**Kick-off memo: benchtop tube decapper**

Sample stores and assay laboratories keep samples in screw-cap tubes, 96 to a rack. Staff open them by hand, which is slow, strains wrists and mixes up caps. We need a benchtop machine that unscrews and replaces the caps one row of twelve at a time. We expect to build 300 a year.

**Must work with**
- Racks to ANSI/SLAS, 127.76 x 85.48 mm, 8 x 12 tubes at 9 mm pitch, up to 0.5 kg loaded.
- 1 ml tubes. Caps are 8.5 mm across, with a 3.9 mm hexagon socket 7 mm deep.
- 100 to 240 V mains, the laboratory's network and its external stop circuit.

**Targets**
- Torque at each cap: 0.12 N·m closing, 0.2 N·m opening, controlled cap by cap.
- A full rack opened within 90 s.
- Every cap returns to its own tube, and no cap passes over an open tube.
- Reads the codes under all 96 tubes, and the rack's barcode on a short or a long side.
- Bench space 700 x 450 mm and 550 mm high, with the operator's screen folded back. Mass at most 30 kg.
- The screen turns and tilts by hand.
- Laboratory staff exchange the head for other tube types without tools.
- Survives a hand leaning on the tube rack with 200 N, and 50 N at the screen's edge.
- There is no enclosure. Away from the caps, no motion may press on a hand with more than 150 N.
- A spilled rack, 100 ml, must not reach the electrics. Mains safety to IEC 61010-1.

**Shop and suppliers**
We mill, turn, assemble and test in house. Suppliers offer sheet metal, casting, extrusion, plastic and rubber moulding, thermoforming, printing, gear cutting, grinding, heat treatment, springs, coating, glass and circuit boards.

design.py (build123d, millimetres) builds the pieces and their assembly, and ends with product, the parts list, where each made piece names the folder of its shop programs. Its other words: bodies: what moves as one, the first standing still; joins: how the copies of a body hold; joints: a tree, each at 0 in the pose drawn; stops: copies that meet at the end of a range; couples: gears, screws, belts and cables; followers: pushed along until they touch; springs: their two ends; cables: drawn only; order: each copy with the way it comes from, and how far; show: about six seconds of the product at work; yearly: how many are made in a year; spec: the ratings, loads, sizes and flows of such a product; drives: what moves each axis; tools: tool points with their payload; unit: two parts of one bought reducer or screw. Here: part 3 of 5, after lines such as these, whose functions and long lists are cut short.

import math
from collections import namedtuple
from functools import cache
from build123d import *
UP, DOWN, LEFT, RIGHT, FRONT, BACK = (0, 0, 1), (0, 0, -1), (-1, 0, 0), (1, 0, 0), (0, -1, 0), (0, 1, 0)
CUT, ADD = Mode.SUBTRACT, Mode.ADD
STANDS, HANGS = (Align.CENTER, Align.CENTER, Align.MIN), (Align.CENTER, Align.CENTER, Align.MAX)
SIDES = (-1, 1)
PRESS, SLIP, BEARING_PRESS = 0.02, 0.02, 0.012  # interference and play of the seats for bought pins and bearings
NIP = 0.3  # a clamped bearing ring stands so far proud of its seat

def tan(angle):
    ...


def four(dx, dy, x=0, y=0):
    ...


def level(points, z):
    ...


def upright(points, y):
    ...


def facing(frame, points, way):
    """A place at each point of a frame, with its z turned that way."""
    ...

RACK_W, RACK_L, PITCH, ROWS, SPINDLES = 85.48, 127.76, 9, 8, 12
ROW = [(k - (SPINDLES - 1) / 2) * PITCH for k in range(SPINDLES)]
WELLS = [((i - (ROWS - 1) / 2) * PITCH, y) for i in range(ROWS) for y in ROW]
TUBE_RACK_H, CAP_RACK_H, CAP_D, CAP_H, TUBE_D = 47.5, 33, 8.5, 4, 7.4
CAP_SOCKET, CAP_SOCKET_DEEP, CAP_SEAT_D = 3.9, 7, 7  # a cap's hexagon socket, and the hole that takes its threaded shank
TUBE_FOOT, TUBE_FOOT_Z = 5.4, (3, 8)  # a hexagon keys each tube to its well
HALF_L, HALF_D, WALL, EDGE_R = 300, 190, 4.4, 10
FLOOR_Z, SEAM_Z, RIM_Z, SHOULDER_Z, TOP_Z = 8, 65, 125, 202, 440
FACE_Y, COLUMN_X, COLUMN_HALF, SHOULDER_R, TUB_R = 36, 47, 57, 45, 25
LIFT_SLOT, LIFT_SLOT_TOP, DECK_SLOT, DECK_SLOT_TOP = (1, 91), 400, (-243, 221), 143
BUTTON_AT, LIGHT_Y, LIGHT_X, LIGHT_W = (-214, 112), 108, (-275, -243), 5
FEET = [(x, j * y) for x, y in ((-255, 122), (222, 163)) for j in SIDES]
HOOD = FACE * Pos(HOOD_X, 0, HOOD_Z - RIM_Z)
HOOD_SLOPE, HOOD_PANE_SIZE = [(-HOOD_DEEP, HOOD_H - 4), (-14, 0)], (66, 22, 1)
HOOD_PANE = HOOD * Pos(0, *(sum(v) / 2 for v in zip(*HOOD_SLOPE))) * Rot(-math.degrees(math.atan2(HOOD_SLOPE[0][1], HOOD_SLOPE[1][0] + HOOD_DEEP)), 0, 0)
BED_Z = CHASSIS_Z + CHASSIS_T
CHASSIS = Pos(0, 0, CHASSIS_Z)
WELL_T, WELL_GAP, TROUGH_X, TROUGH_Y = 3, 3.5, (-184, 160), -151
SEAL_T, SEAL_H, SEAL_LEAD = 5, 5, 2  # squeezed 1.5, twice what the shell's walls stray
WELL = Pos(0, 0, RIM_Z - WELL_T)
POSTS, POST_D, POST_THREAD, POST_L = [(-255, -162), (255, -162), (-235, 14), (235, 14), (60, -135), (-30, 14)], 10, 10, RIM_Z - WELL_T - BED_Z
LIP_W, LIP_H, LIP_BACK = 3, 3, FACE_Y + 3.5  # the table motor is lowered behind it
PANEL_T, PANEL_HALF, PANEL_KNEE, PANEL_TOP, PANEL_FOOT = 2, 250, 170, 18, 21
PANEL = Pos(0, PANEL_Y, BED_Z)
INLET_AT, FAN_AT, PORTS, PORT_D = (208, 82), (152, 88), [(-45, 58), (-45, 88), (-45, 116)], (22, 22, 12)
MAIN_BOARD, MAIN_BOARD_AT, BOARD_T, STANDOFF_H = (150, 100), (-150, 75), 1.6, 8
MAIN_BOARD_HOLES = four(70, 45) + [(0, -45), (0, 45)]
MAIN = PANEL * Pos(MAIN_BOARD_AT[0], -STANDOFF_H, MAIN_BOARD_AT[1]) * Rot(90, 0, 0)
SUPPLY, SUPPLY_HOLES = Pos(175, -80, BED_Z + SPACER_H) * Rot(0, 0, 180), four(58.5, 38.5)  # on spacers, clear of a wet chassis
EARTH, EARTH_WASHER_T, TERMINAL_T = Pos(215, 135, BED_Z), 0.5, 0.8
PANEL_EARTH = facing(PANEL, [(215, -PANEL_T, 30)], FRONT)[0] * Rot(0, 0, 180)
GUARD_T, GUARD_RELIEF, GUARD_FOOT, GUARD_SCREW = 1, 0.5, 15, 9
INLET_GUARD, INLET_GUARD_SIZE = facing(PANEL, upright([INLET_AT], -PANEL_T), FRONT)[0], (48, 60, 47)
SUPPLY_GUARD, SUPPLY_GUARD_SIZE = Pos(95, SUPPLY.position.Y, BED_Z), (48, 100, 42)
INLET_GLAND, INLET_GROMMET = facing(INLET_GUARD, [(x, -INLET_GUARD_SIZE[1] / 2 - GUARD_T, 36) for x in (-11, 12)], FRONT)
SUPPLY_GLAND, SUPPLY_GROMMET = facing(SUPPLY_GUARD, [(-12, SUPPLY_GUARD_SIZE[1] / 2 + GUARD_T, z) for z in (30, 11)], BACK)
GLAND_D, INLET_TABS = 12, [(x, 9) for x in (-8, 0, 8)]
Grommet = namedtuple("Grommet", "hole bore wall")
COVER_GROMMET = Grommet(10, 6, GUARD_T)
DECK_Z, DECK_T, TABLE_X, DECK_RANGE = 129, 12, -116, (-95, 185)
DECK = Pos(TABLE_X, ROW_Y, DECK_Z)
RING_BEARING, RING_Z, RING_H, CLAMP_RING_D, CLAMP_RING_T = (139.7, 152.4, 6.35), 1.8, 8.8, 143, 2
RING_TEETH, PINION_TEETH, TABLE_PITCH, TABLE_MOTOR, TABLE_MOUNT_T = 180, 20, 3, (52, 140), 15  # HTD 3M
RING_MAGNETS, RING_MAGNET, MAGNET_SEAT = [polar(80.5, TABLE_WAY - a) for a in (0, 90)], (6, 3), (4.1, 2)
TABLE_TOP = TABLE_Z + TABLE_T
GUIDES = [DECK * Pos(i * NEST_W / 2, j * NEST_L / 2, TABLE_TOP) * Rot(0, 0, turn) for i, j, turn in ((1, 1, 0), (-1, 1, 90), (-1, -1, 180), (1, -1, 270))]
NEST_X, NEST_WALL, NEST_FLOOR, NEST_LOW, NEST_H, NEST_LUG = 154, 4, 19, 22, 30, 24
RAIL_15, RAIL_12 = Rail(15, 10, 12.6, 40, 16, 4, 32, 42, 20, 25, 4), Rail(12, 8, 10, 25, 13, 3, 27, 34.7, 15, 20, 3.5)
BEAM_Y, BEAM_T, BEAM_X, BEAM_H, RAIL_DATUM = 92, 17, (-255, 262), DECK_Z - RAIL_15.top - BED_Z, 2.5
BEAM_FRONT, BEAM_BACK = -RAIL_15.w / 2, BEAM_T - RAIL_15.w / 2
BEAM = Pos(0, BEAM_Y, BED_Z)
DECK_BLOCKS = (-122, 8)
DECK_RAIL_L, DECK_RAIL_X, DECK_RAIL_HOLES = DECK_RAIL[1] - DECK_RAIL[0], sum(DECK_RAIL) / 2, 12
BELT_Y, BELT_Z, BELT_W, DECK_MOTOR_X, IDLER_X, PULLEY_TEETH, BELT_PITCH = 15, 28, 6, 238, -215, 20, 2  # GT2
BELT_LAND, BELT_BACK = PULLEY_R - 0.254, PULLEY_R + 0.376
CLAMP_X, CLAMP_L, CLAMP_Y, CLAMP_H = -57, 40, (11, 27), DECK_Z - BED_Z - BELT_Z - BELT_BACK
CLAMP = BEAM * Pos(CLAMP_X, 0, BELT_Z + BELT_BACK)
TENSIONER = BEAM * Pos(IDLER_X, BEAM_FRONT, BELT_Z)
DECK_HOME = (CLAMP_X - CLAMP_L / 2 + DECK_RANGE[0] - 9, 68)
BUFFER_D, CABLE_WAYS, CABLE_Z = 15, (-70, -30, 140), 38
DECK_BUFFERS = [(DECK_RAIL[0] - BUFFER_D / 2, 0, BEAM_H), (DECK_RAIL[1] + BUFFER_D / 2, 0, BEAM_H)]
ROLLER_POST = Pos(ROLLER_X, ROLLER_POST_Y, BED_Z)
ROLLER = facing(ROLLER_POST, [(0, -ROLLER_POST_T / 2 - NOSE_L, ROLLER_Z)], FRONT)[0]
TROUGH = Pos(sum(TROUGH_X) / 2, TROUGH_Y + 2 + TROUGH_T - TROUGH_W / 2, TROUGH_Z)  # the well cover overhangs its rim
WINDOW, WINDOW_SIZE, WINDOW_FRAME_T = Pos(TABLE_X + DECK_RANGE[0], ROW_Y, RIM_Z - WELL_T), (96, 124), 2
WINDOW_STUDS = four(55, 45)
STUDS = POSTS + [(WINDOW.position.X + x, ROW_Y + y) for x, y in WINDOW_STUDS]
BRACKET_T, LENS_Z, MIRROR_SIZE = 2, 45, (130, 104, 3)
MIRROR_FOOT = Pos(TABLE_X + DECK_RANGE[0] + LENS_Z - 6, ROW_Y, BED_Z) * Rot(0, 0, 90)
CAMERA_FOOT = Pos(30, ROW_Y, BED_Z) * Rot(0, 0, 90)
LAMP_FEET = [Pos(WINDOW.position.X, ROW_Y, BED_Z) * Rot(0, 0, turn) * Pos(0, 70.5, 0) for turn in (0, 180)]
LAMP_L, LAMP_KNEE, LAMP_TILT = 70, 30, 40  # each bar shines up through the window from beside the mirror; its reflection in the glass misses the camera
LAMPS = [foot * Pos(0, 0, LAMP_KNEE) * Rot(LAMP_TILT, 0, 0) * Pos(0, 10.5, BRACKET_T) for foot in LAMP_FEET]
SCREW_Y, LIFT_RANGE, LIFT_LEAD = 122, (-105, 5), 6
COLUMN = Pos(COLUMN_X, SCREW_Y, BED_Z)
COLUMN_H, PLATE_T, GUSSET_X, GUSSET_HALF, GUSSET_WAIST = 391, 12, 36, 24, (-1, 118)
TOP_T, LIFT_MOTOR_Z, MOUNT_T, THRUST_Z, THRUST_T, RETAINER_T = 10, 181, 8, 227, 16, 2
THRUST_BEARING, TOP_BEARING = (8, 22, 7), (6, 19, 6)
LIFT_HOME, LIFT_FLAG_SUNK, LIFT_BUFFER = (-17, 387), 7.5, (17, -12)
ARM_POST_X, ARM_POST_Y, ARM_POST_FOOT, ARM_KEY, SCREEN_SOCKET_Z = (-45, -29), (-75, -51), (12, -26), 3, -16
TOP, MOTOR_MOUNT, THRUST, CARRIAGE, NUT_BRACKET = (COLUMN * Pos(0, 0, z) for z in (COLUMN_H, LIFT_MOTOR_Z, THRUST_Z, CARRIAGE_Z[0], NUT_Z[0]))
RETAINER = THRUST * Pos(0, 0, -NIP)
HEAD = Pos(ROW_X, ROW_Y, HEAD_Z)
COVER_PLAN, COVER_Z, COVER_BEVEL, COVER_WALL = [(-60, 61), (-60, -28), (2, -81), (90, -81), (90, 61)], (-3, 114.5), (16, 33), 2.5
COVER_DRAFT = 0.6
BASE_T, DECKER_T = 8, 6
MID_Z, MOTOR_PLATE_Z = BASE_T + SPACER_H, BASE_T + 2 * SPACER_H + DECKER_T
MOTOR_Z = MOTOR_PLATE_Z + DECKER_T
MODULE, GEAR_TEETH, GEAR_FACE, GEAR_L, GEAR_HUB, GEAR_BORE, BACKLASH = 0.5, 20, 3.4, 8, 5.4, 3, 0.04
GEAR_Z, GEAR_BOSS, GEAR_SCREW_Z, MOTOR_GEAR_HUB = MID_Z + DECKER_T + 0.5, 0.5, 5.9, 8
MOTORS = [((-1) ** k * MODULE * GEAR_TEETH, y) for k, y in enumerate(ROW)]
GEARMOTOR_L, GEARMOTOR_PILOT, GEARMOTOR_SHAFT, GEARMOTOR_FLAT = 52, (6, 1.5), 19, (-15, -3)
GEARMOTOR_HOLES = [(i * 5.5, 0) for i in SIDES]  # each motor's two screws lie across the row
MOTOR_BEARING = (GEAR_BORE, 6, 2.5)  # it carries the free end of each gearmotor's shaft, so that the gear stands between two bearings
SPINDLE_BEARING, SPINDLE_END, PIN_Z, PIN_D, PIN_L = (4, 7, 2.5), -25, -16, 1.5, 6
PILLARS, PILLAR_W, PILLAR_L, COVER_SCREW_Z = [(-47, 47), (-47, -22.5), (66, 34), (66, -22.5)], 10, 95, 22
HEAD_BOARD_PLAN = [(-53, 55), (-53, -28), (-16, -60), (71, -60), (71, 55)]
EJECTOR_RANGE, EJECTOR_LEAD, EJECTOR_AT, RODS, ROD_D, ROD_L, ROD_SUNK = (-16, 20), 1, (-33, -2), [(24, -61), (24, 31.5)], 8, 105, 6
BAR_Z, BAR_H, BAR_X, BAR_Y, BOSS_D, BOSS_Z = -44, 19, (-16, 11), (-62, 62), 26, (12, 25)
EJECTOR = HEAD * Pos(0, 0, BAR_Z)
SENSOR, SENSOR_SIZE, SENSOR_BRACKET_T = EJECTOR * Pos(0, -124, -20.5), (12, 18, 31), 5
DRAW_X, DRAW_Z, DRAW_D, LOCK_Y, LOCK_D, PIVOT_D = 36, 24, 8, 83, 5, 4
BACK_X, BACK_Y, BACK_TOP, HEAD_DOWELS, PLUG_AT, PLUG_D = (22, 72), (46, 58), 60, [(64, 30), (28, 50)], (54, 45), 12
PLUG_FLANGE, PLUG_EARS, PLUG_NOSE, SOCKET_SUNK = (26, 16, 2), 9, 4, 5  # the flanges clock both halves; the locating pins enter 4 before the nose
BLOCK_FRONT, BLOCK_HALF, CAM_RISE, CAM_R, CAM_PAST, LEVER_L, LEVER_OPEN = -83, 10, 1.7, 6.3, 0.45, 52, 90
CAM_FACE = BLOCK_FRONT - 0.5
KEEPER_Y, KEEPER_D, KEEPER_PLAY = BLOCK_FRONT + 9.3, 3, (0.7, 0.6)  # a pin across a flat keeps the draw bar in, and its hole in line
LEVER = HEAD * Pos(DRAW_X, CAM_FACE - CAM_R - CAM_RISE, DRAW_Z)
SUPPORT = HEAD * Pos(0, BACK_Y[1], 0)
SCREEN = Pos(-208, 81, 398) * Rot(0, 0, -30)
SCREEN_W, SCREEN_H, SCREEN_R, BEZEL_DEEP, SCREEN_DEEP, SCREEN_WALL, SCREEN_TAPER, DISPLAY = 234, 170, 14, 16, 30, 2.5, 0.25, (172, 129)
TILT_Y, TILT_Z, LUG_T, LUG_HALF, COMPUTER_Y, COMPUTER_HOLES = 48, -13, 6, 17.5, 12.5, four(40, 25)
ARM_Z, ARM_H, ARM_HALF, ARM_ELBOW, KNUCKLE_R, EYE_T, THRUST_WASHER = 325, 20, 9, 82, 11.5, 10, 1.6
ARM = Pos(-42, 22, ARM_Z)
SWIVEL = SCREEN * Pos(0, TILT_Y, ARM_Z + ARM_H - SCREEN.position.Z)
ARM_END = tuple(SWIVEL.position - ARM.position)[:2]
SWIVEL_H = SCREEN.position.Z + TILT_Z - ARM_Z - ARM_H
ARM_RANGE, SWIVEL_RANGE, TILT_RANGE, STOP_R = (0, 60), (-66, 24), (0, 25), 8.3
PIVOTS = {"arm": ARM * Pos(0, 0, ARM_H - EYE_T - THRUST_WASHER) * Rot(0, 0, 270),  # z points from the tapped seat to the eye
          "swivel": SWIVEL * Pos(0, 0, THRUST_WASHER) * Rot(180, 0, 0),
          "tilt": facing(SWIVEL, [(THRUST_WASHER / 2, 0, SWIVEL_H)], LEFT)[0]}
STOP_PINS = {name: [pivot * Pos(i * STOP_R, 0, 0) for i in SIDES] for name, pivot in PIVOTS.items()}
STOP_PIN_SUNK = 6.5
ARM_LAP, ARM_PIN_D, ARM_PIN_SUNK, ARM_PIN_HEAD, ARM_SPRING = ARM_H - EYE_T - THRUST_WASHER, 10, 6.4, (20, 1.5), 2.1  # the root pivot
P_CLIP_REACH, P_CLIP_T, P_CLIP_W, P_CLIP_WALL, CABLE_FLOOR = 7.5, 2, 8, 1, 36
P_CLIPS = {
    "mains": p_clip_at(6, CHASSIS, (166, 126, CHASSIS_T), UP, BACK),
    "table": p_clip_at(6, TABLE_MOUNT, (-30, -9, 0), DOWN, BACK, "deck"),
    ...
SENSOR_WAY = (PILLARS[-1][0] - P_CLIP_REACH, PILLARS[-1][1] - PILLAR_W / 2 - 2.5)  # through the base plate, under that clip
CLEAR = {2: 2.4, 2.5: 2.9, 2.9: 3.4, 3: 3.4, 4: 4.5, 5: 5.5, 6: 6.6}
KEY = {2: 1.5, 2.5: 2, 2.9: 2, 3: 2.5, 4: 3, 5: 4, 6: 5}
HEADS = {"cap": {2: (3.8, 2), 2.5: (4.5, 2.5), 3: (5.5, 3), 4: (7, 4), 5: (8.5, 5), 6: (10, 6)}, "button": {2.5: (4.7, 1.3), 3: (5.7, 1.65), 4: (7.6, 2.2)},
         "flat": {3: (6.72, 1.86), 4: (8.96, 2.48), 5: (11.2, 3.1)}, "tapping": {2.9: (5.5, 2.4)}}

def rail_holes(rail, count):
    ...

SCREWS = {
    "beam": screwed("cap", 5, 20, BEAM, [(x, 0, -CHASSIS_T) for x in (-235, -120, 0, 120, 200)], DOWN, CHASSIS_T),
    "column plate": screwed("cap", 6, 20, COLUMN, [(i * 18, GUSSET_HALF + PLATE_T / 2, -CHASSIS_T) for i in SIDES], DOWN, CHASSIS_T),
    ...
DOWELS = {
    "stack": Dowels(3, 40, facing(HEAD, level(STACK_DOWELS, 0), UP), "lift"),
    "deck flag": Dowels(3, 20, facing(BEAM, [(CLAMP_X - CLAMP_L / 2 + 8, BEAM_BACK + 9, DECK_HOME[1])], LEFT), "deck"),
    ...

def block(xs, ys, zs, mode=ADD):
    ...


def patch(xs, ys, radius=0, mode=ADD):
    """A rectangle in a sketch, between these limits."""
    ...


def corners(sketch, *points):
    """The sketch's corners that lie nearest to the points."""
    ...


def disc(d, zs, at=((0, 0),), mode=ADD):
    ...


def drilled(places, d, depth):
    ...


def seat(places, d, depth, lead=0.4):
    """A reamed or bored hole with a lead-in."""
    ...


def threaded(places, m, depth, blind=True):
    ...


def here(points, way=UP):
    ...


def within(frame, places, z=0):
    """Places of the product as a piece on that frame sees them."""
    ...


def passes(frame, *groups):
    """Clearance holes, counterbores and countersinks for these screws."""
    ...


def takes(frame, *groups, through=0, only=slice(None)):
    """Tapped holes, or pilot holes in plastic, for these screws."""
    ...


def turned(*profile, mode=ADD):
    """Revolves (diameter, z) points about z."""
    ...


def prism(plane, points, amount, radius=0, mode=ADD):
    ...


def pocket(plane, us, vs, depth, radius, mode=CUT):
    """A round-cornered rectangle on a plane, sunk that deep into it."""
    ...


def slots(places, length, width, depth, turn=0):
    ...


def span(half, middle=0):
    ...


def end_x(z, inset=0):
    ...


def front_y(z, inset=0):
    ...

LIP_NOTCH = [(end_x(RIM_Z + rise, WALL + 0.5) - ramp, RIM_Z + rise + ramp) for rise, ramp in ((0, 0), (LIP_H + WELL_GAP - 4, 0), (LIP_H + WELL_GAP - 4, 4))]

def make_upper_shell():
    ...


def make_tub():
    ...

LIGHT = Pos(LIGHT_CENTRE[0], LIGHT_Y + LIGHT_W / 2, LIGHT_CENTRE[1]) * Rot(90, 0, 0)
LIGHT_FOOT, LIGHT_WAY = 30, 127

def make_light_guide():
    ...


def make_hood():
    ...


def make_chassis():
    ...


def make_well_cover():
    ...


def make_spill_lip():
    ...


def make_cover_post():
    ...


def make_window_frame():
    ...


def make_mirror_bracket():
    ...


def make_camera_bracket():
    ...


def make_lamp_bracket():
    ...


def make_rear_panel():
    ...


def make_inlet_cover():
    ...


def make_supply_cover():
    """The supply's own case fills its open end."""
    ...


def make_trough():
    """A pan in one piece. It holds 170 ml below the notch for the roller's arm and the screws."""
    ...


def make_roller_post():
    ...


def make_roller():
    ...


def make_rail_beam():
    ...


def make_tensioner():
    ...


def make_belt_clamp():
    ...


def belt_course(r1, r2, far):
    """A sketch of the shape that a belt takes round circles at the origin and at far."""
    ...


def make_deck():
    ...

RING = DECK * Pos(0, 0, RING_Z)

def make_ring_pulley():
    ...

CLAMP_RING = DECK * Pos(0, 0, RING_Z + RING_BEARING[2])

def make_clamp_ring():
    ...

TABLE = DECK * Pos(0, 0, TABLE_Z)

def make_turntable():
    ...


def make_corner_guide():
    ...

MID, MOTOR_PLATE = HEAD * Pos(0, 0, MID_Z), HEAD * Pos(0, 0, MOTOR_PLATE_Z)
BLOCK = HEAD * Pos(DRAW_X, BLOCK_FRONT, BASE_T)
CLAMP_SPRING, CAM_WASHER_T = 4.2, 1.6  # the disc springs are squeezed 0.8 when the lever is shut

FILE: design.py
SPRING_STACK = CLAMP_SPRING + CAM_WASHER_T


def make_lever_block():
    axis = DRAW_Z - BASE_T
    with BuildPart() as lug:
        with BuildSketch(Plane.YZ) as outline:
            Polygon((0, axis - BLOCK_HALF), (7, axis - BLOCK_HALF), (7, 0), (36, 0), (36, 10), (13, 10), (13, axis + BLOCK_HALF), (0, axis + BLOCK_HALF), align=None)
            fillet(corners(outline, (13, 10), (7, axis - BLOCK_HALF)), 2.6)
        extrude(amount=BLOCK_HALF, both=True)
        block((-BLOCK_HALF, -1), (13, 36), (0, axis), CUT)  # room for the ejector's bush
        seat([p * Rot(180, 0, 0) for p in within(BLOCK, DOWELS["keeper"].places)], KEEPER_D - PRESS, 2 * BLOCK_HALF, 0.3)
        drilled(here([(0, 0, axis)], FRONT), DRAW_D + 0.2, 17)
        seat(here([(0, 0, axis)], FRONT), 16.5, SPRING_STACK - (BLOCK_FRONT - CAM_FACE))
        takes(BLOCK, "lever block", through=10)
    return lug.part


def make_lever():
    """The cam's flat back lies on the washer when it is shut, 15 degrees past its highest point."""
    back, top = CAM_R + CAM_RISE, CAM_R + CAM_PAST
    with BuildPart() as lever:
        with BuildSketch(Plane.YZ) as outline:
            Polygon((back, top), (-7, top), (-7, -4), (2, -14), (0, -LEVER_L), (5, -LEVER_L), (back, -9), align=None)
            fillet(corners(outline, (back, top)), CAM_R)
            fillet(corners(outline, (-7, -4), (2, -14)), 6)
            fillet(corners(outline, (0, -LEVER_L), (5, -LEVER_L)), 2)
        extrude(amount=8, both=True)
        for i in SIDES:
            block(span(2, i * 7.5), span(10), (-LEVER_L, -10.5), CUT)
        block(span(DRAW_D / 2 + 0.2), span(10), (-7.5, top), CUT)
        seat(here([(8, 0, 0)], RIGHT), PIVOT_D - PRESS, 16, 0.3)
    return lever.part


DRAW_L, KEEPER_AT = (y - (CAM_FACE - CAM_R - CAM_RISE) for y in (LOCK_Y, KEEPER_Y))
DRAW_FLAT, DRAW_FLAT_DEEP = (KEEPER_AT - KEEPER_D / 2 - KEEPER_PLAY[0], KEEPER_AT + KEEPER_D / 2 + KEEPER_PLAY[1]), KEEPER_D / 2 + 0.05
LOCK_HOLE_AT, LOCK_HOLE_D, LOCK_LEAD = DRAW_L - 0.28, LOCK_D + 0.6, 0.8  # it bears on the lock pin's far side


def make_draw_bar():
    with BuildPart() as bar:
        disc(DRAW_D, (-5, DRAW_L + 8))
        chamfer(bar.edges().filter_by(GeomType.CIRCLE), 0.8)
        drilled(here([(DRAW_D, 0, 0)], RIGHT), PIVOT_D + 0.1, 2 * DRAW_D)
        seat(here([(DRAW_D / 2, 0, LOCK_HOLE_AT)], RIGHT), LOCK_HOLE_D, DRAW_D, LOCK_LEAD)
        block(span(DRAW_D), (-DRAW_D, DRAW_FLAT_DEEP - DRAW_D / 2), DRAW_FLAT, CUT)
    return bar.part

@cache
def cover_body(side, inset=0):
    """A cover's outside, or the room in it. Its four walls are drafted from the seam."""
    (low, top), (across, down), left, right = COVER_Z, COVER_BEVEL, COVER_PLAN[0][0], COVER_PLAN[-1][0]

    def more(x):
        return (DRAW_X - left - side * (x - DRAW_X)) * tan(COVER_DRAFT)

    plan = [(x, y if k == 1 else y + math.copysign(more(x), y)) for k, (x, y) in enumerate(COVER_PLAN)]
    elevation = [(left - 5, low - more(left - 5)), (right + 5, low - more(right + 5)), (right + 5, top - down * (1 + 5 / across)),
                 (right - across, top + more(right - across)), (left - 5, top + more(left - 5))]
    with BuildPart() as body:
        for plane, points, mode in ((Plane.XY, plan, ADD), (Plane.XZ, elevation, Mode.INTERSECT)):
            with BuildSketch(plane):
                Polygon(*points, align=None)
                if inset:
                    offset(amount=-inset, kind=Kind.INTERSECTION)
            extrude(amount=150, both=True, mode=mode)
        fillet(body.edges(), EDGE_R - inset)
        block(span(100, DRAW_X - side * 99.8), span(150), span(150), CUT)
    return body.part


def head_cover(side, group):
    notches = [((-48, DRAW_X), (-71, 50), (-6, 1)), ((-29, 74), (45, 70), (-6, BASE_T + 1)),  # spindles and ejector
               ((BACK_X[0] - 1, BACK_X[1] + 1), (50, 70), (0, BACK_TOP + 1)),  # head support
               ((DRAW_X, SENSOR_WAY[0] + 8), span(8, SENSOR_WAY[1]), (-6, 1)),  # the sensor's cable
               (span(BLOCK_HALF + 0.5, DRAW_X), (-90, -74), (DRAW_Z - BLOCK_HALF - 3, DRAW_Z + BLOCK_HALF + 0.5))]
    long = SCREWS[group].grip - COVER_WALL / 2
    with BuildPart() as cover:
        add(cover_body(side))
        add(cover_body(side, COVER_WALL), mode=CUT)
        for xs, (y0, y1), (z0, z1) in notches:
            if (end := xs[side > 0]) != DRAW_X:
                for x, more in ((DRAW_X, abs(end - DRAW_X) * tan(COVER_DRAFT + 0.1)), (end, 0)):
                    with BuildSketch(Plane.YZ.offset(x)):
                        patch((y0 - more, y1 + more), (z0 - more, z1 + more))
                loft(mode=CUT)
        with Locations(*within(HEAD, SCREWS[group].places, -COVER_WALL / 2)):  # bosses that reach the pillars
            Cone(4.9, 4.9 + long * tan(1), long, align=HANGS)
        passes(HEAD, group)
        with Locations(*within(HEAD, SCREWS[group].places)):  # draft in the counterbores
            Cone(3.3, 3.3 + SCREWS[group].sunk * tan(COVER_DRAFT), SCREWS[group].sunk, align=HANGS, mode=CUT)
    return cover.part


def make_left_cover():
    return head_cover(-1, "left cover")


def make_right_cover():
    return head_cover(1, "right cover")


def make_head_board():
    with BuildPart() as board:
        prism(Plane.XY, [(x, -y) for x, y in HEAD_BOARD_PLAN[::-1]], BOARD_T)
        disc(3.2, (0, BOARD_T), [(x, -y) for x, y in PILLARS], CUT)
    return board.part


def make_main_board():
    with BuildPart() as board:
        Box(*MAIN_BOARD, BOARD_T, align=STANDS)
        disc(3.2, (0, BOARD_T), MAIN_BOARD_HOLES, CUT)
    return board.part


# ================================================================ screen and arm
PIVOT_SHOULDER, PIVOT_SPRING = 8, 2.4


def stop_seats(frame, name, depth):
    seat(within(frame, STOP_PINS[name]), 3 - PRESS, depth, 0.3)


def pivot_seat(frame, name, through=0):
    """Thread for the shoulder screw, and holes for the two stop pins."""
    threaded(within(frame, [PIVOTS[name]]), 5, through or 9, not through)
    stop_seats(frame, name, through or STOP_PIN_SUNK + 1.5)


def pivot_eye(frame, name, sweep, bore=6, recess=(13, THRUST_WASHER + EYE_T - PIVOT_SHOULDER + PIVOT_SPRING)):
    """The bore, the recess for the disc springs, and the arcs in which the stop pins run."""
    pivot, slack = within(frame, [PIVOTS[name]])[0], math.degrees(0.1 / STOP_R)
    drilled([pivot * Pos(0, 0, THRUST_WASHER + EYE_T)], *recess)
    seat([pivot * Pos(0, 0, THRUST_WASHER + EYE_T - recess[1])], bore, EYE_T - recess[1], 0.3)
    with BuildSketch(Plane(pivot * Pos(0, 0, THRUST_WASHER))) as arcs:
        for turn in (0, 180):
            SlotArc(Edge.make_circle(STOP_R, start_angle=turn + sweep[0] + slack, end_angle=turn + sweep[1] - slack), 3.2)
    extrude(arcs.sketch, 2.5, dir=Plane(pivot).z_dir, mode=CUT)


def make_arm_bracket():
    x0, x1 = (x + COLUMN_X - ARM.position.X for x in ARM_POST_X)
    rear = ARM_POST_Y[0] + ARM_KEY + SCREW_Y - ARM.position.Y
    with BuildPart() as bracket:
        with BuildSketch() as outline:
            Polygon((0, -10), (x1, -10), (x1, rear), (x0, rear), (x0, 10), (0, 10), align=None)
            fillet(corners(outline, (x0, 10)), 5.5)
            Circle(KNUCKLE_R)
            fillet(corners(outline, (6, -10), (6, 10)), 6)
        extrude(amount=ARM_H)
        block((-20, KNUCKLE_R + 1.5), span(20), (ARM_LAP, ARM_H), CUT)
        seat(within(ARM, [PIVOTS["arm"]]), ARM_PIN_D, ARM_PIN_SUNK)
        stop_seats(ARM, "arm", ARM_LAP)
        passes(ARM, "arm bracket", "arm pin")
    return bracket.part


ARM_PIN_NECK, ARM_PIN_THREAD = THRUST_WASHER + EYE_T, 7.5
ARM_PIN = [(ARM_PIN_D - 1.2, -ARM_PIN_SUNK), (ARM_PIN_D + 0.03, 0.6 - ARM_PIN_SUNK), (ARM_PIN_D + 0.03, ARM_PIN_NECK), (ARM_PIN_HEAD[0], ARM_PIN_NECK), (ARM_PIN_HEAD[0], ARM_PIN_NECK + ARM_PIN_HEAD[1])]


def make_arm_pin():
    """It is pressed into the bracket until it seats, which sets the disc springs under its head."""
    with BuildPart() as pivot:
        turned((0, -ARM_PIN_SUNK), *ARM_PIN, (0, ARM_PIN[-1][1]))
        chamfer(pivot.edges().group_by(Axis.Z)[-1], 0.5)
        threaded(here([(0, 0, -ARM_PIN_SUNK)], DOWN), 4, ARM_PIN_THREAD)
    return pivot.part


def make_arm():
    with BuildPart() as arm:
        with BuildSketch() as outline:
            with BuildLine():
                FilletPolyline((0, 0), (0, ARM_ELBOW), ARM_END, radius=ARM_HALF + 6)
            trace(line_width=2 * ARM_HALF)
            with Locations((0, 0), ARM_END):
                Circle(KNUCKLE_R)
            fillet([v for v in outline.vertices() if min(abs(math.dist((v.X, v.Y), c) - KNUCKLE_R) for c in ((0, 0), ARM_END)) < 0.01
                    and (v.Y > 5 and v.X > -20 or ARM_END[0] + 3 < v.X < ARM_END[0] + 10)], 6)
        extrude(amount=ARM_H)
        disc(2 * KNUCKLE_R + 6, (0, ARM_H - EYE_T), [(0, 0), ARM_END], CUT)
        pivot_eye(ARM, "arm", (-ARM_RANGE[1], -ARM_RANGE[0]), ARM_PIN_D + 0.07, (ARM_PIN_HEAD[0] + 0.4, ARM_SPRING))
        pivot_eye(ARM, "swivel", (-SWIVEL_RANGE[1], -SWIVEL_RANGE[0]))
        takes(ARM, "arm clip", "forearm clip")
        drilled(here([(-ARM_HALF, 20, 6)], LEFT), 4, 4)
    return arm.part


def make_swivel_post():
    with BuildPart() as post:
        with BuildSketch(Plane.YZ):
            patch(span(KNUCKLE_R), (THRUST_WASHER, SWIVEL_H))
            with Locations((0, SWIVEL_H)):
                Circle(KNUCKLE_R)
        extrude(amount=KNUCKLE_R, both=True)
        block((-KNUCKLE_R, THRUST_WASHER / 2), span(KNUCKLE_R), (SWIVEL_H - 18, SWIVEL_H + KNUCKLE_R), CUT)
        pivot_seat(SWIVEL, "swivel")
        pivot_seat(SWIVEL, "tilt", KNUCKLE_R - THRUST_WASHER / 2)
    return post.part


LUG = SCREEN * Pos(0, SCREEN_DEEP, TILT_Z)


def make_tilt_lug():
    reach = TILT_Y - SCREEN_DEEP
    with BuildPart() as lug:
        pocket(Plane.XZ, span(LUG_HALF), span(20), LUG_T, 4, ADD)
        with BuildSketch(Plane.YZ.offset(-THRUST_WASHER / 2)):
            patch((0, reach), span(KNUCKLE_R))
            with Locations((reach, 0)):
                Circle(KNUCKLE_R)
        extrude(amount=-EYE_T)
        pivot_eye(LUG, "tilt", (-TILT_RANGE[1], -TILT_RANGE[0]))
        takes(LUG, "tilt lug", through=LUG_T)
    return lug.part


def screen_loft(sections, inset):
    """A body through (y, how much smaller) outlines of the screen."""
    with BuildPart() as body:
        for y, less in sections:
            with BuildSketch(Plane.XZ.offset(-y)):
                RectangleRounded(SCREEN_W - 2 * (less + inset), SCREEN_H - 2 * (less + inset), SCREEN_R - inset)
        loft(ruled=True)
    return body.part


@cache
def bezel_body():
    with BuildPart() as body:
        add(screen_loft([(0, SCREEN_TAPER), (BEZEL_DEEP, 0)], 0))
        fillet(body.edges().group_by(Axis.Y)[0], 3)
    return body.part


def make_screen_bezel():
    with BuildPart() as bezel:
        add(bezel_body())
        add(screen_loft([(SCREEN_WALL, SCREEN_TAPER), (BEZEL_DEEP, 0)], SCREEN_WALL), mode=CUT)
        pocket(Plane.XZ, span(DISPLAY[0] / 2 + 0.3), span(DISPLAY[1] / 2 + 0.3), SCREEN_WALL, 0.5)
        with Locations(*within(SCREEN, SCREWS["screen back"].places, -SCREWS["screen back"].grip)):
            Cone(3.2, 3, BEZEL_DEEP - SCREEN_WALL, align=HANGS)
            Cone(1.08, 1.22, BEZEL_DEEP - SCREEN_WALL, align=HANGS, mode=CUT)
    return bezel.part


SCREEN_CABLE, SCREEN_GROMMET, RIB_T, RIB_H, RIB_X, RIB_Z = (34, -44), Grommet(8, 4, SCREEN_WALL), 1.5, 6, (4, 20), (7, 21)


@cache
def back_body(inset=0):
    return screen_loft([(BEZEL_DEEP, 0), (BEZEL_DEEP + 4 - 0.75 * inset, 0.1), (SCREEN_DEEP - inset, 30 - 0.8 * inset)], inset)


def make_screen_back():
    with BuildPart() as back:
        add(back_body())
        add(back_body(SCREEN_WALL), mode=CUT)
        with BuildPart():
            with Locations(*within(SCREEN, SCREWS["screen back"].places)):
                Cone(4.8, 5, SCREWS["screen back"].grip, align=HANGS)
            ribs = [(Plane.XY.offset(-SCREEN_H / 2), i * x, SCREEN_H) for x in RIB_X for i in SIDES]  # they spread the tilt lug's load
            ribs += [(Plane((SCREEN_W / 2, 0, 0), x_dir=UP, z_dir=LEFT), TILT_Z + i * z, SCREEN_W) for z in RIB_Z for i in SIDES]
            for plane, u, long in ribs:
                root, tip = SCREEN_DEEP - 1, SCREEN_DEEP - SCREEN_WALL - RIB_H
                prism(plane, [(u - RIB_T / 2, root), (u + RIB_T / 2, root), (u + RIB_T / 2 - 0.15, tip), (u - RIB_T / 2 + 0.15, tip)], long)
            add(back_body(), mode=Mode.INTERSECT)
        passes(SCREEN, "screen back", "tilt lug")
        drilled(here(upright([SCREEN_CABLE], SCREEN_DEEP), BACK), SCREEN_GROMMET.hole, SCREEN_WALL)
        slots(here([(x, SCREEN_DEEP, 32) for x in range(-48, 49, 8)], BACK), 24, 2.5, SCREEN_WALL, 90)
    return back.part


# ================================================================ bought parts
def hexagon(across, zs, mode=ADD):
    with BuildSketch(Plane.XY.offset(zs[0])) as outline:
        RegularPolygon(across / 2, 6, major_radius=False)
    extrude(outline.sketch, zs[1] - zs[0], mode=mode)


def stepped(*steps, bore=0):
    """A round part of (diameter, from, to) steps."""
    with BuildPart() as part:
        for d, *zs in steps:
            disc(d, zs)
        if bore:
            disc(bore, (min(s[1] for s in steps), max(s[2] for s in steps)), mode=CUT)
    return part.part


def slab(length, width, high, radius=0):
    with BuildPart() as part:
        pocket(Plane.XY.offset(high), span(length / 2), span(width / 2), high, radius, ADD)
    return part.part


def nut(m, across, high):
    with BuildPart() as part:
        hexagon(across, (0, high))
        disc(m, (0, high), mode=CUT)
    return part.part


def pin(d, length):
    with BuildPart() as part:
        disc(d, (0, length))
        chamfer(part.edges().filter_by(GeomType.CIRCLE), d / 10)
    return part.part


@cache
def screw(head, m, length):
    d, high = HEADS[head][m]
    top = 0 if head == "flat" else high
    with BuildPart() as part:
        crown = [(m, -high), (d, 0)] if head == "flat" else [(m, 0), (d, 0), (d, high)]
        turned((0, -length), (0.75 * m, -length), (m, 0.12 * m - length), *crown, (0, top))
        if head != "flat":
            fillet(part.edges().group_by(Axis.Z)[-1], high * (0.1 if head == "cap" else 0.8))
        hexagon(KEY[m] * (1 if head == "cap" else 0.8), (top - 0.55 * high, top), CUT)
    return part.part


def shoulder_screw(d, length, m, thread):
    with BuildPart() as part:
        add(stepped((m, -thread, 0), (d - 0.04, 0, length), (d + 4, length, length + 0.75 * d)))
        hexagon(d / 2, (length + 0.35 * d, length + d), CUT)
    return part.part


def e_clip(bore, outside, t):
    with BuildPart() as part:
        add(stepped((outside, 0, t), bore=bore))
        block((-outside, 0), span(0.44 * bore), (0, t), CUT)
    return part.part


def o_ring(bore, cord):
    with BuildPart() as part:
        Torus((bore + cord) / 2, cord / 2)
    return part.part


def well_seal():
    """A strip round the inside of the rim, mitred at its corners. The well cover's edge slides up its chamfer and squeezes it; in front it lies on the trough's wall.
    At the rear it climbs the lip's ramps, and lies on the lip as far as the deck's slot."""
    low, roof, back, foot = RIM_Z - SEAL_H, LIP_NOTCH[-1][1], LIP_BACK - LIP_W + SEAL_H, LIP_NOTCH[0][0] - SEAL_T
    under = roof - SEAL_T
    with BuildPart() as part:
        for sections, mode in (([(low, 0), (RIM_Z, 0)], ADD), ([(low, SEAL_T / 2), (low + SEAL_LEAD, SEAL_T), (RIM_Z, SEAL_T)], CUT)):
            for z, t in sections:
                with BuildSketch(Plane.XY.offset(z)):
                    patch(span(end_x(z, WALL + t)), (front_y(z, WALL + t), HALF_D), EDGE_R - WALL - t)
            loft(ruled=True, mode=mode)
        block(span(HALF_L), (back, 2 * HALF_D), (low, RIM_Z), CUT)
        for i, x in zip(SIDES, DECK_SLOT):
            course = [*LIP_NOTCH, (abs(x) + 1, roof), (abs(x) + 1, under), (foot + RIM_Z - under, under), (foot, RIM_Z)]
            prism(Plane.XZ.offset(-back), [(i * u, z) for u, z in course[::i]], SEAL_H)
    return part.part


def connector(barrel, flange, mates):
    """Half of the head's connector; the halves meet at z = 0. mates: ADD for the keyed nose, CUT for its socket."""
    play, (length, width, t) = 0.1 * (mates == CUT), PLUG_FLANGE
    with BuildPart() as part:
        disc(PLUG_D, barrel)
        with BuildSketch(Plane.XY.offset(flange)):
            SlotOverall(length, width, rotation=90)
            with Locations(*[(0, j * PLUG_EARS) for j in SIDES]):
                Circle(CLEAR[2.5] / 2, mode=CUT)
        extrude(amount=t)
        disc(8 + play, (0, PLUG_NOSE + 5 * play), mode=mates)
        block((0, 4.8 + play), span(0.75 + play), (0, PLUG_NOSE + 5 * play), mates)
    return part.part


def lock_pin():
    grip = BACK_X[1] - BACK_X[0]
    with BuildPart() as part:
        add(stepped((LOCK_D, -grip - 6, 0), (9, 0, 2), (6, 2, 9), (14, 9, 14)))
        with Locations((0.6 - LOCK_D / 2, 0, -grip - 0.95)):
            Sphere(1.1)
    return part.part


def diamond_pin(d, length):
    with BuildPart() as part:
        add(pin(d, length))
        with BuildSketch(Plane.XY.offset(length / 2)) as relief:
            Circle(d)
            Polygon((0.35 * d, 0), (0, 0.65 * d), (-0.35 * d, 0), (0, -0.65 * d), align=None, mode=CUT)
        extrude(relief.sketch, length / 2, mode=CUT)
    return part.part


def spring_stack(outer, bore, t, count, fitted):
    """Disc springs in series, squeezed to their fitted height."""
    high = fitted / count
    section = [(outer, 0), (outer, t), (bore + 0.6, high), (bore, high), (bore, high - t), (outer - 0.6, 0)]
    with BuildPart() as part:
        for k in range(count):
            turned(*[(d, k * high + (high - z if k % 2 else z)) for d, z in section])
    return part.part


def p_clip(d):
    """The cable runs along y."""
    with BuildPart() as part:
        with BuildSketch(Plane.XZ):
            patch((0, P_CLIP_REACH + P_CLIP_W / 2), (0, P_CLIP_T))
            with Locations((0, d / 2 + P_CLIP_WALL)):
                Circle(d / 2 + P_CLIP_WALL)
                Circle(d / 2, mode=CUT)
        extrude(amount=P_CLIP_W / 2, both=True)
        disc(CLEAR[3], (0, P_CLIP_T), [(P_CLIP_REACH, 0)], CUT)
    return part.part


def inner_ring(bore, outer, width):
    return stepped((bore + 0.32 * (outer - bore), 0, width), bore=bore)


def outer_ring(bore, outer, width):
    return stepped((outer, 0, width), bore=bore + 0.38 * (outer - bore))


def rail_section(rail, length, play, mode):
    w, n, h = rail.w / 2 + play, rail.waist / 2 + play, rail.h
    side = [(w, 0), (w, 0.45 * h), (n, 0.58 * h), (n, 0.68 * h), (w, 0.8 * h), (w, h + play)]
    prism(Plane.YZ.offset(-length / 2), side + [(-y, z) for y, z in side[::-1]], length, mode=mode)


def profile_rail(rail, length, holes):
    with BuildPart() as part:
        rail_section(rail, length, 0, ADD)
        with Locations(*[(x, 0, rail.h) for x in rail_holes(rail, holes)]):
            CounterBoreHole(1.75, 3, 4.5)
    return part.part


def rail_block(rail):
    with BuildPart() as part:
        block(span(rail.block_l / 2), span(rail.block_w / 2 - 0.4), (rail.gap, rail.top - 0.5))
        block(span(rail.block_l / 2 - 6.5), span(rail.block_w / 2), (rail.gap, rail.top))
        rail_section(rail, rail.block_l, 0.05, CUT)
        disc(3, (rail.top - rail.deep, rail.top), four(rail.dx / 2, rail.dy / 2), CUT)
    return part.part


Stepper = namedtuple("Stepper", "side length pitch m deep shaft encoder")
NEMA_17, NEMA_11 = Stepper(42.3, 48, 31, 3, 4.5, 24, 14), Stepper(28, 51, 23, 2.5, 4.5, 20, 0)
EJECTOR_SCREW_D, EJECTOR_SCREW_L, LEAD_SCREW_D = 6, 86, 12


def stepper(size, shaft=5):
    """Its flange lies on z = 0, and its leads leave at +y."""
    with BuildPart() as part:
        for less, zs in ((0, (-8, 0)), (0.3, (9 - size.length, -8)), (0, (-size.length, 9 - size.length))):
            with BuildSketch(Plane.XY.offset(zs[0])) as outline:
                Rectangle(size.side - 2 * less, size.side - 2 * less)
                chamfer(outline.vertices(), size.side / 14 + 4 * less)
            extrude(amount=zs[1] - zs[0])
        disc(22, (0, 2))
        if size.encoder:
            disc(size.side - 6, (-size.length - size.encoder, -size.length))
        disc(shaft + 0.1, (-8, 2), mode=CUT)
        disc(size.m, (-size.deep, 0), four(size.pitch / 2, size.pitch / 2), CUT)
    return part.part


def d_shaft(d, zs, flat):
    with BuildPart() as part:
        disc(d, zs)
        block((d / 2 - 0.5, d), span(d), flat, CUT)
    return part.part


def stepper_shaft(size):
    return d_shaft(5, (-7.9, size.shaft), (3, size.shaft))


def timing_pulley(teeth, pitch, less, groove, hub, face, flange):
    """Hub, flange, teeth and flange, from z = 0 up; the set screw lies along x."""
    radius = teeth * pitch / (2 * math.pi) - less
    with BuildPart() as part:
        with BuildSketch(Plane.XY.offset(hub + 1)):
            Circle(radius)
            with PolarLocations(radius - 0.15 * groove, teeth):
                Circle(groove / 2, mode=CUT)
        extrude(amount=face)
        for z in (hub, hub + 1 + face):
            disc(flange, (z, z + 1))
        if hub:
            disc(16, (0, hub))
            drilled(here([(8, 0, hub / 2)], RIGHT), 3, 8)
        disc(5, (0, hub + face + 2), mode=CUT)
    return part.part


def belt(r1, r2, far, t):
    """Its teeth lie in the pulleys' grooves"""
    with BuildPart() as part:
        extrude(belt_course(r1 + t, r2 + t, far), BELT_W / 2, both=True)
        extrude(belt_course(r1, r2, far), BELT_W / 2, both=True, mode=CUT)
    return part.part


def belt_plate():
    with BuildPart() as part:
        block(span(CLAMP_L / 2), CLAMP_Y, (-5, 0))
        block(span(CLAMP_L / 2), (CLAMP_Y[0], BELT_Y + BELT_W / 2 + 0.5), (BELT_LAND - BELT_BACK, 0), CUT)
        passes(CLAMP, "belt plate")
    return part.part


def fork_sensor():
    with BuildPart() as part:
        block(span(12.5), span(3.5), (0, 3))
        block(span(6.5), span(3.5), (3, 13))
        block(span(2.5), span(3.5), (5, 13), CUT)
        disc(3.2, (0, 3), [(i * 9.5, 0) for i in SIDES], CUT)
    return part.part


def flanged_nut(bore, barrel, length, flange, t, holes, m, flats=0):
    with BuildPart() as part:
        add(stepped((barrel, -length, 0), (flange, 0, t), bore=bore))
        if flats:
            block(span(flats / 2), span(flange), (-length, t), Mode.INTERSECT)
        disc(CLEAR[m], (0, t), holes, CUT)
    return part.part


COUPLING_Z, JOURNAL_Z, LOCK_NUT_T = (194, 220), 207, 4


def lead_screw():
    """ISO 2904 Tr12 x 6 P3: its root of 8.5 is larger than the journals."""
    shoulder = THRUST_Z + 2 * THRUST_BEARING[2] - NIP
    return stepped((6, JOURNAL_Z, COUPLING_Z[1] + 1), (THRUST_BEARING[0], COUPLING_Z[1] + 1, shoulder), (LEAD_SCREW_D, shoulder, COLUMN_H - 1),
                   (TOP_BEARING[0] - SLIP, COLUMN_H - 1, COLUMN_H + 8))


def coupling():
    with BuildPart() as part:
        disc(20, COUPLING_Z)
        disc(5, COUPLING_Z, mode=CUT)
        disc(6, (JOURNAL_Z, COUPLING_Z[1]), mode=CUT)
        for k, z in enumerate(range(COUPLING_Z[0] + 9, COUPLING_Z[1] - 8, 2)):
            block(span(11), sorted(((-1) ** k * 11, (-1) ** k * -6)), span(0.25, z), CUT)
    return part.part


def gearmotor():
    """Its face lies on z = 0, and the shaft points down."""
    with BuildPart() as part:
        add(stepped((GEARMOTOR_PILOT[0], -GEARMOTOR_PILOT[1], 0), (16, 0, 19), (15.6, 19, GEARMOTOR_L - 7), (14, GEARMOTOR_L - 7, GEARMOTOR_L)))
        disc(GEAR_BORE + 0.1, (-GEARMOTOR_PILOT[1], 6), mode=CUT)
        disc(2, (0, 4), GEARMOTOR_HOLES, CUT)
    return part.part


def gearmotor_shaft():
    """Its end is round, for the bearing."""
    with BuildPart() as part:
        add(d_shaft(GEAR_BORE - SLIP, (-GEARMOTOR_SHAFT, 5.9), GEARMOTOR_FLAT))
        chamfer(part.edges().group_by(Axis.Z)[0], 0.3)
    return part.part


def cap_sensor():
    with BuildPart() as part:
        Box(*SENSOR_SIZE)
        chamfer(part.edges(), 0.8)
        pocket(Plane.XZ.offset(-SENSOR_SIZE[1] / 2), span(4), span(9), -0.5, 1)
        passes(SENSOR, "cap sensor")
    return part.part


def power_supply():
    with BuildPart() as part:
        block(span(79.5), span(48.5), (0, 30))
        block((62.5, 79.5), span(46), (14, 30), CUT)
        disc(6, (14, 17), [(71, 9.5 * k) for k in range(-3, 4)])
        slots(here([(x, y, 30) for x in range(-64, 50, 8) for y in (-22, 22)]), 34, 3, 1, 90)
        disc(3, (0, 2.5), SUPPLY_HOLES, CUT)
    return part.part


def mains_inlet():
    """IEC 60320 C14."""
    with BuildPart() as part:
        block(span(13.6), span(23.6), (-24, 0))
        block(span(15.5), span(25.75), (0, 3))
        with BuildSketch():
            SlotOverall(50, 10)
        extrude(amount=3)
        prism(Plane.XY.offset(-13), [(-12.2, -21.7), (12.2, -21.7), (12.2, -11), (6.5, -5.3), (-6.5, -5.3), (-12.2, -11)], 16, mode=CUT)
        for x, y in ((-7, -15.5), (0, -11.5), (7, -15.5)):
            block(span(1, x), span(2, y), (-13, 0))
        block(span(10), span(7, 14), (3, 6))
        for x, y in INLET_TABS:  # live, earth and neutral, 4.8 x 0.8
            block(span(0.4, x), span(2.4, y), (-32, -24))
        passes(INLET, "inlet")
    return part.part


def cooling_fan():
    with BuildPart() as part:
        pocket(Plane.XY.offset(25), span(30), span(30), 25, 4, ADD)
        disc(57, (0, 25), mode=CUT)
        disc(31, (0, 23))
        for turn in range(0, 360, 120):
            with Locations(Rot(0, 0, turn)):
                block((14, 29), span(1.5), (0, 3))
        for k in range(7):
            with Locations(Rot(0, 0, k * 360 / 7) * Pos(20, 0, 14) * Rot(50, 0, 0)):
                Box(13, 16, 1)
        disc(4, (0, 25), four(25, 25), CUT)
    return part.part


def bulkhead(d, mouth):
    """A panel socket whose flange lies on z = 0."""
    with BuildPart() as part:
        add(stepped((d, -20, 0), (d + 4, 0, 2.5)))
        block(span(mouth[0] / 2), span(mouth[1] / 2), (-10, 3), CUT)
    return part.part


def grommet(hole, bore, wall):
    with BuildPart() as part:
        turned((bore, 1.8), (hole + 4, 1.8), (hole + 4, 0), (hole, 0), (hole, -wall), (hole + 1.4, -wall), (hole - 0.6, -wall - 3), (bore, -wall - 3))
    return part.part


def gland():
    with BuildPart() as part:
        add(stepped((GLAND_D, -7, 14), (15, 0, 1), (14.4, 13.5, 21)))
        fillet(part.edges().group_by(Axis.Z)[-1], 3)
        for zs in ((1, 5), (6, 13.5)):
            hexagon(15, zs)
        disc(6, (-7, 21), mode=CUT)
    return part.part


def sensor_socket(length, flange):
    with BuildPart() as part:
        add(stepped((PORT_D[2], -length, 0), (flange, 0, 2.5)))
        disc(8, (-7, 2.5), mode=CUT)
    return part.part


def push_button():
    with BuildPart() as part:
        turned((0, -30), (16, -30), (16, -16), (19, -16), (19, 0), (22, 0), (22, 1), (20, 2), (16, 2), (16, 1.4), (14.5, 1.4), (14.5, 2.3), (0, 2.3))
    return part.part


def ring_terminal():
    with BuildPart() as part:
        disc(8, (0, TERMINAL_T))
        block((0, 8), span(2), (0, TERMINAL_T))
        block((7, 17), span(2), (0, 4))
        disc(4.3, (0, TERMINAL_T), mode=CUT)
    return part.part


def camera():
    with BuildPart() as part:
        block(span(14.5), span(14.5), (0, 30))
        add(stepped((25, 30, 38), (29, 38, 62)))
        disc(22, (60, 62), mode=CUT)
        disc(3, (0, 5), [(i * 10, 0) for i in SIDES], CUT)
    return part.part


def touch_display():
    with BuildPart() as part:
        block(span(DISPLAY[0] / 2), (0, SCREEN_WALL), span(DISPLAY[1] / 2))
        block(span(DISPLAY[0] / 2 + 5), (SCREEN_WALL, COMPUTER_Y - 3), span(DISPLAY[1] / 2 + 5))
        with Locations(*here(upright(COMPUTER_HOLES, COMPUTER_Y), BACK)):
            Cylinder(2.75, 3, align=HANGS)
            Cylinder(1.25, 5, align=HANGS, mode=CUT)
    return part.part


def panel_computer():
    with BuildPart() as part:
        block(span(45), (COMPUTER_Y, COMPUTER_Y + BOARD_T), span(30))
        block(span(15), (COMPUTER_Y + BOARD_T, 21), span(15))
        block((20, 34), (COMPUTER_Y + BOARD_T, 20), (-30, -20))
        passes(SCREEN, "computer")
    return part.part


def tube_rack():
    with BuildPart() as part:
        pocket(Plane.XY.offset(TUBE_RACK_H), span(RACK_W / 2), span(RACK_L / 2), TUBE_RACK_H, 3.2, ADD)
        chamfer(part.edges().group_by(Axis.Z)[-1], 1)
        disc(TUBE_D + 0.2, (TUBE_FOOT_Z[1], TUBE_RACK_H), WELLS, CUT)
        with BuildSketch():
            with Locations(*WELLS):
                RegularPolygon(TUBE_FOOT / 2 + 0.05, 6, major_radius=False)
        extrude(amount=TUBE_FOOT_Z[1], mode=CUT)
    return part.part


def capped_tube(turning):
    top = TUBE_RACK_H + CAP_H
    with BuildPart() as tube:
        add(stepped((TUBE_D, TUBE_FOOT_Z[1], TUBE_RACK_H), (CAP_D, TUBE_RACK_H, top)))
        hexagon(TUBE_FOOT, TUBE_FOOT_Z)
        socket = (top - CAP_SOCKET_DEEP, top)
        disc(2 * CAP_SOCKET / math.sqrt(3), socket, mode=CUT) if turning else hexagon(CAP_SOCKET, socket, CUT)
    return tube.part


def capped_tubes():
    first, others = capped_tube(True), capped_tube(False)
    return Compound([Pos(x, y) * (first if x == WELLS[0][0] else others) for x, y in WELLS])


# ================================================================ places of the bought parts
INLET = facing(PANEL, upright([INLET_AT], 0), BACK)[0] * Rot(0, 0, 180)
DECK_MOTOR = facing(BEAM, [(DECK_MOTOR_X, BEAM_FRONT, BELT_Z)], BACK)[0]
DECK_PULLEY, IDLER = (facing(BEAM, [(x, BELT_Y - y, BELT_Z)], BACK)[0] for x, y in ((DECK_MOTOR_X, 11.5), (IDLER_X, 4.5)))
TABLE_BELT = DECK * Pos(0, 0, RING_Z + BELT_W / 2)
PINION = TABLE_BELT * Pos(*TABLE_MOTOR, -11.2)
LIFT_RAILS = [COLUMN * Plane((i * GUSSET_X, -GUSSET_HALF, 0), x_dir=UP, z_dir=FRONT).location for i in SIDES]
EJECTOR_MOTOR = HEAD * Pos(*EJECTOR_AT, MOTOR_Z) * Rot(180, 0, 0)
SPINDLE_PLACES = [HEAD * Pos(0, y, 0) * Rot(0, 0, 90) for y in ROW]
MOTOR_PLACES = [HEAD * Pos(x, y, MOTOR_Z) for x, y in MOTORS]
MOTOR_SHAFTS = [place * Rot(0, 0, 180 * k + 180 / GEAR_TEETH) for k, place in enumerate(MOTOR_PLACES)]
GEAR_LEVELS = [Pos(0, 0, GEAR_Z), Pos(0, 0, GEAR_Z + GEAR_L) * Rot(180, 0, 0)]  # neighbours mesh on two levels
MOTOR_GEARS = [place * Pos(0, 0, -MOTOR_Z) * GEAR_LEVELS[k % 2] for k, place in enumerate(MOTOR_SHAFTS)]
SPINDLE_BEARINGS = [place * Pos(0, 0, z) for z in (0, MID_Z + DECKER_T - SPINDLE_BEARING[2]) for place in SPINDLE_PLACES]
MOTOR_BEARINGS = facing(MID, level(MOTORS, DECKER_T - MOTOR_BEARING[2]), UP)
THRUST_BEARINGS = [RETAINER * Pos(0, 0, k * THRUST_BEARING[2]) for k in range(2)]
HEAD_CONNECTOR = facing(SUPPORT, upright([PLUG_AT], 0), BACK)[0]
SENSOR_EYE, SCREEN_EYE = facing(HEAD, level([SENSOR_WAY], 0), DOWN)[0], facing(SCREEN, upright([SCREEN_CABLE], SCREEN_DEEP), BACK)[0]
FRICTION_PIVOTS = [PIVOTS["swivel"], PIVOTS["tilt"]]

ROLLER_BEARING, ROLLER_SPACER = (5, 16, 5), 3
SPRING_FLOOR = facing(LEVER, [(0, CAM_R + CAM_RISE + SPRING_STACK, 0)], FRONT)[0]
TUBE_RACK, CAP_RACK = DECK * Pos(0, 0, TABLE_TOP), DECK * Pos(NEST_X, 0, DECK_T + NEST_FLOOR)


def screws(*size):
    return [place * Pos(0, 0, -s.sunk) * screw(*size) for s in SCREWS.values() if s[:3] == size for place in s.places]


def dowels(*size):
    shape = pin(*size)
    return [place * shape for s in DOWELS.values() if s[:2] == size for place in s.places]


def p_clips(d):
    return each(p_clip(d), [c.place for c in P_CLIPS.values() if c.d == d])


def each(shape, places):
    return [place * shape for place in places]


if __name__ == "__main__":
    assembly = Compound(children=[
        CHASSIS * make_chassis(),  # Chassis-1
        Pos() * make_tub(),  # Tub-1
        Pos() * make_upper_shell(),  # Upper shell-1
        *each(stepped((20, -FLOOR_Z, 0), (6, 0, 18)), here(level(FEET, FLOOR_Z))),  # Foot
        LIGHT * make_light_guide(),  # Light guide-1
        LIGHT * Rot(0, 0, LIGHT_WAY) * facing(Pos(), [(LIGHT_FOOT, 0, LIGHT_W / 2)], LEFT)[0] * slab(30, 8, 2),  # Status lamp-1
        Pos(*BUTTON_AT, SHOULDER_Z) * push_button(),  # Button-1
        Pos(*BUTTON_AT, SHOULDER_Z - WALL - 3) * nut(19, 22, 3),  # Button nut-1
        HOOD * make_hood(),  # Hood-1
        HOOD * Pos(0, -8.5, 2.5) * slab(21, 14, 11.5),  # Side code scanner-1
        HOOD_PANE * slab(*HOOD_PANE_SIZE, 2),  # Hood pane-1
        Pos() * well_seal(),  # Well seal-1
        WELL * make_well_cover(),  # Well cover-1
        Pos(0, LIP_BACK - LIP_W / 2, RIM_Z) * make_spill_lip(),  # Spill lip-1
        *each(make_cover_post(), here(level(POSTS, BED_Z))),  # Cover post
        *each(stepped((4, 0, 10)), here(level(STUDS, RIM_Z), DOWN) + [PANEL_EARTH * Pos(0, 0, -PANEL_T)]),  # Flush stud
        WINDOW * make_window_frame(),  # Window frame-1
        *each(nut(4, 7, 3.2), facing(WINDOW, level(WINDOW_STUDS, -WINDOW_FRAME_T), DOWN) + [PANEL_EARTH * Pos(0, 0, EARTH_WASHER_T + TERMINAL_T)]),  # Nut M4
        WINDOW * slab(*WINDOW_SIZE, WELL_T, 4),  # Window-1
        *each(make_lamp_bracket(), LAMP_FEET),  # Lamp bracket
        *each(slab(LAMP_L, 10, 5), LAMPS),  # Light bar
        MIRROR_FOOT * make_mirror_bracket(),  # Mirror bracket-1
        MIRROR_FOOT * Rot(45, 0, 0) * Pos(0, 62, BRACKET_T) * slab(*MIRROR_SIZE),  # Mirror-1
        CAMERA_FOOT * make_camera_bracket(),  # Camera bracket-1
        facing(CAMERA_FOOT, [(0, 0, LENS_Z)], BACK)[0] * camera(),  # Camera-1
        SUPPLY * power_supply(),  # Power supply-1
        *each(stepped((8, 0, EARTH_WASHER_T), bore=4.3), [EARTH, PANEL_EARTH]),  # Earth washer
        *each(ring_terminal(), [place * Pos(0, 0, EARTH_WASHER_T) for place in (EARTH, PANEL_EARTH)]),  # Earth terminal
        PANEL * make_rear_panel(),  # Rear panel-1
        *each(stepped((4.2, -0.9, 0), (6.3, 0, 1.5), bore=3), [p * Pos(0, 0, -SCREWS[g].grip) * Rot(180, 0, 0) for g in ("shell", "inlet", "inlet cover") for p in SCREWS[g].places]),  # Clinch nut
        *each(stepped((4.2, 0, STANDOFF_H), bore=3), facing(MAIN, level(MAIN_BOARD_HOLES, -STANDOFF_H), UP)),  # Standoff
        MAIN * make_main_board(),  # Main board-1
        INLET * mains_inlet(),  # Mains inlet-1
        INLET_GUARD * make_inlet_cover(),  # Inlet cover-1
        SUPPLY_GUARD * make_supply_cover(),  # Supply cover-1
        *each(gland(), [INLET_GLAND, SUPPLY_GLAND]),  # Cable gland
        *each(nut(GLAND_D, 18, 5), [place * Pos(0, 0, -GUARD_T - 5) for place in (INLET_GLAND, SUPPLY_GLAND)]),  # Gland nut
        *each(grommet(*COVER_GROMMET), [INLET_GROMMET, SUPPLY_GROMMET]),  # Cover grommet
        facing(PANEL, upright([FAN_AT], -PANEL_T), FRONT)[0] * cooling_fan(),  # Fan-1
        facing(PANEL, upright(PORTS, 0), BACK)[0] * bulkhead(PORT_D[0], (12, 10)),  # Ethernet socket-1
        facing(PANEL, upright(PORTS, 0), BACK)[1] * bulkhead(PORT_D[1], (12.5, 5.2)),  # USB socket-1
        facing(PANEL, upright(PORTS, 0), BACK)[2] * sensor_socket(20, 16),  # Stop socket-1
        facing(PANEL, upright(PORTS, 0), BACK)[2] * stepped((8, -5.5, 2.5), (12, 2.5, 8.5)),  # Stop plug-1
        *each(nut(PORT_D[0], 25, 3), facing(PANEL, upright(PORTS[:2], -PANEL_T), FRONT)),  # Socket nut M22
        facing(PANEL, upright(PORTS, -PANEL_T), FRONT)[2] * nut(PORT_D[2], 15, 3),  # Socket nut M12-1
        ROLLER_POST * make_roller_post(),  # Roller post-1
        TROUGH * make_trough(),  # Trough-1
        ROLLER * Pos(0, 0, ROLLER_SPACER - 1) * make_roller(),  # Roller-1
        ROLLER * stepped((8, 0, ROLLER_SPACER), bore=5.1),  # Roller spacer-1
        ROLLER * Pos(0, 0, ROLLER_SPACER) * inner_ring(*ROLLER_BEARING),  # Roller bearing inner-1
        ROLLER * Pos(0, 0, ROLLER_SPACER) * outer_ring(*ROLLER_BEARING),  # Roller bearing outer-1
        ROLLER * shoulder_screw(5, 8, 4, 8),  # Roller screw-1
        BEAM * make_rail_beam(),  # Rail beam-1
        BEAM * Pos(DECK_RAIL_X, 0, BEAM_H) * profile_rail(RAIL_15, DECK_RAIL_L, DECK_RAIL_HOLES),  # Deck rail-1
        *each(rail_block(RAIL_15), [BEAM * Pos(x, 0, BEAM_H) for x in DECK_BLOCKS]),  # Deck block
        *each(stepped((BUFFER_D, 0, 15), (4, -8, 0)), facing(BEAM, DECK_BUFFERS, UP)),  # Deck buffer
        *each(stepped((10, 0, 10), (4, -8, 0)), facing(THRUST, [(*LIFT_BUFFER, THRUST_T)], UP) + facing(TOP, [(*LIFT_BUFFER, 0)], DOWN)),  # Lift buffer
        *each(stepper(NEMA_17), [DECK_MOTOR, MOTOR_MOUNT]),  # Axis motor
        *each(stepper_shaft(NEMA_17), [DECK_MOTOR, MOTOR_MOUNT]),  # Axis motor shaft
        DECK_PULLEY * timing_pulley(PULLEY_TEETH, BELT_PITCH, 0.254, 1.15, 7, 7, 16),  # Deck pulley-1
        *each(stepped((3, -5, 0)), [facing(place, [(7, 0, 3.5)], RIGHT)[0] for place in (DECK_PULLEY, PINION)]),  # Set screw
        TENSIONER * make_tensioner(),  # Tensioner-1
        IDLER * timing_pulley(PULLEY_TEETH, BELT_PITCH, 0.254, 1.15, 0, 7, 16),  # Idler-1
        IDLER * Pos(0, 0, -0.5) * shoulder_screw(5, 10, 4, 8),  # Idler screw-1
        IDLER * Pos(0, 0, 4.5) * belt(BELT_LAND, BELT_LAND, (DECK_MOTOR_X - IDLER_X, 0), BELT_BACK - BELT_LAND),  # Deck belt-1
        CLAMP * make_belt_clamp(),  # Belt clamp-1
        CLAMP * belt_plate(),  # Belt plate-1
        *each(fork_sensor(), [facing(BEAM, upright([DECK_HOME], BEAM_BACK), BACK)[0] * Rot(0, 0, 90), facing(COLUMN, upright([LIFT_HOME], GUSSET_HALF), FRONT)[0]]),  # Home sensor
        DECK * make_deck(),  # Deck-1
        RING * inner_ring(*RING_BEARING),  # Table bearing inner-1
        RING * outer_ring(*RING_BEARING),  # Table bearing outer-1
        RING * make_ring_pulley(),  # Ring pulley-1
        CLAMP_RING * make_clamp_ring(),  # Clamp ring-1
        TABLE * make_turntable(),  # Turntable-1
        *each(make_corner_guide(), GUIDES),  # Corner guide
        *each(stepped((RING_MAGNET[0], 0, RING_MAGNET[1])), facing(RING, level(RING_MAGNETS, RING_H - RING_MAGNET[1]), UP)),  # Table magnet
        EJECTOR * Pos(*RODS[1], BAR_H - ROD_SUNK + ROD_L - 2) * stepped((4, 0, 2)),  # Magnet-1
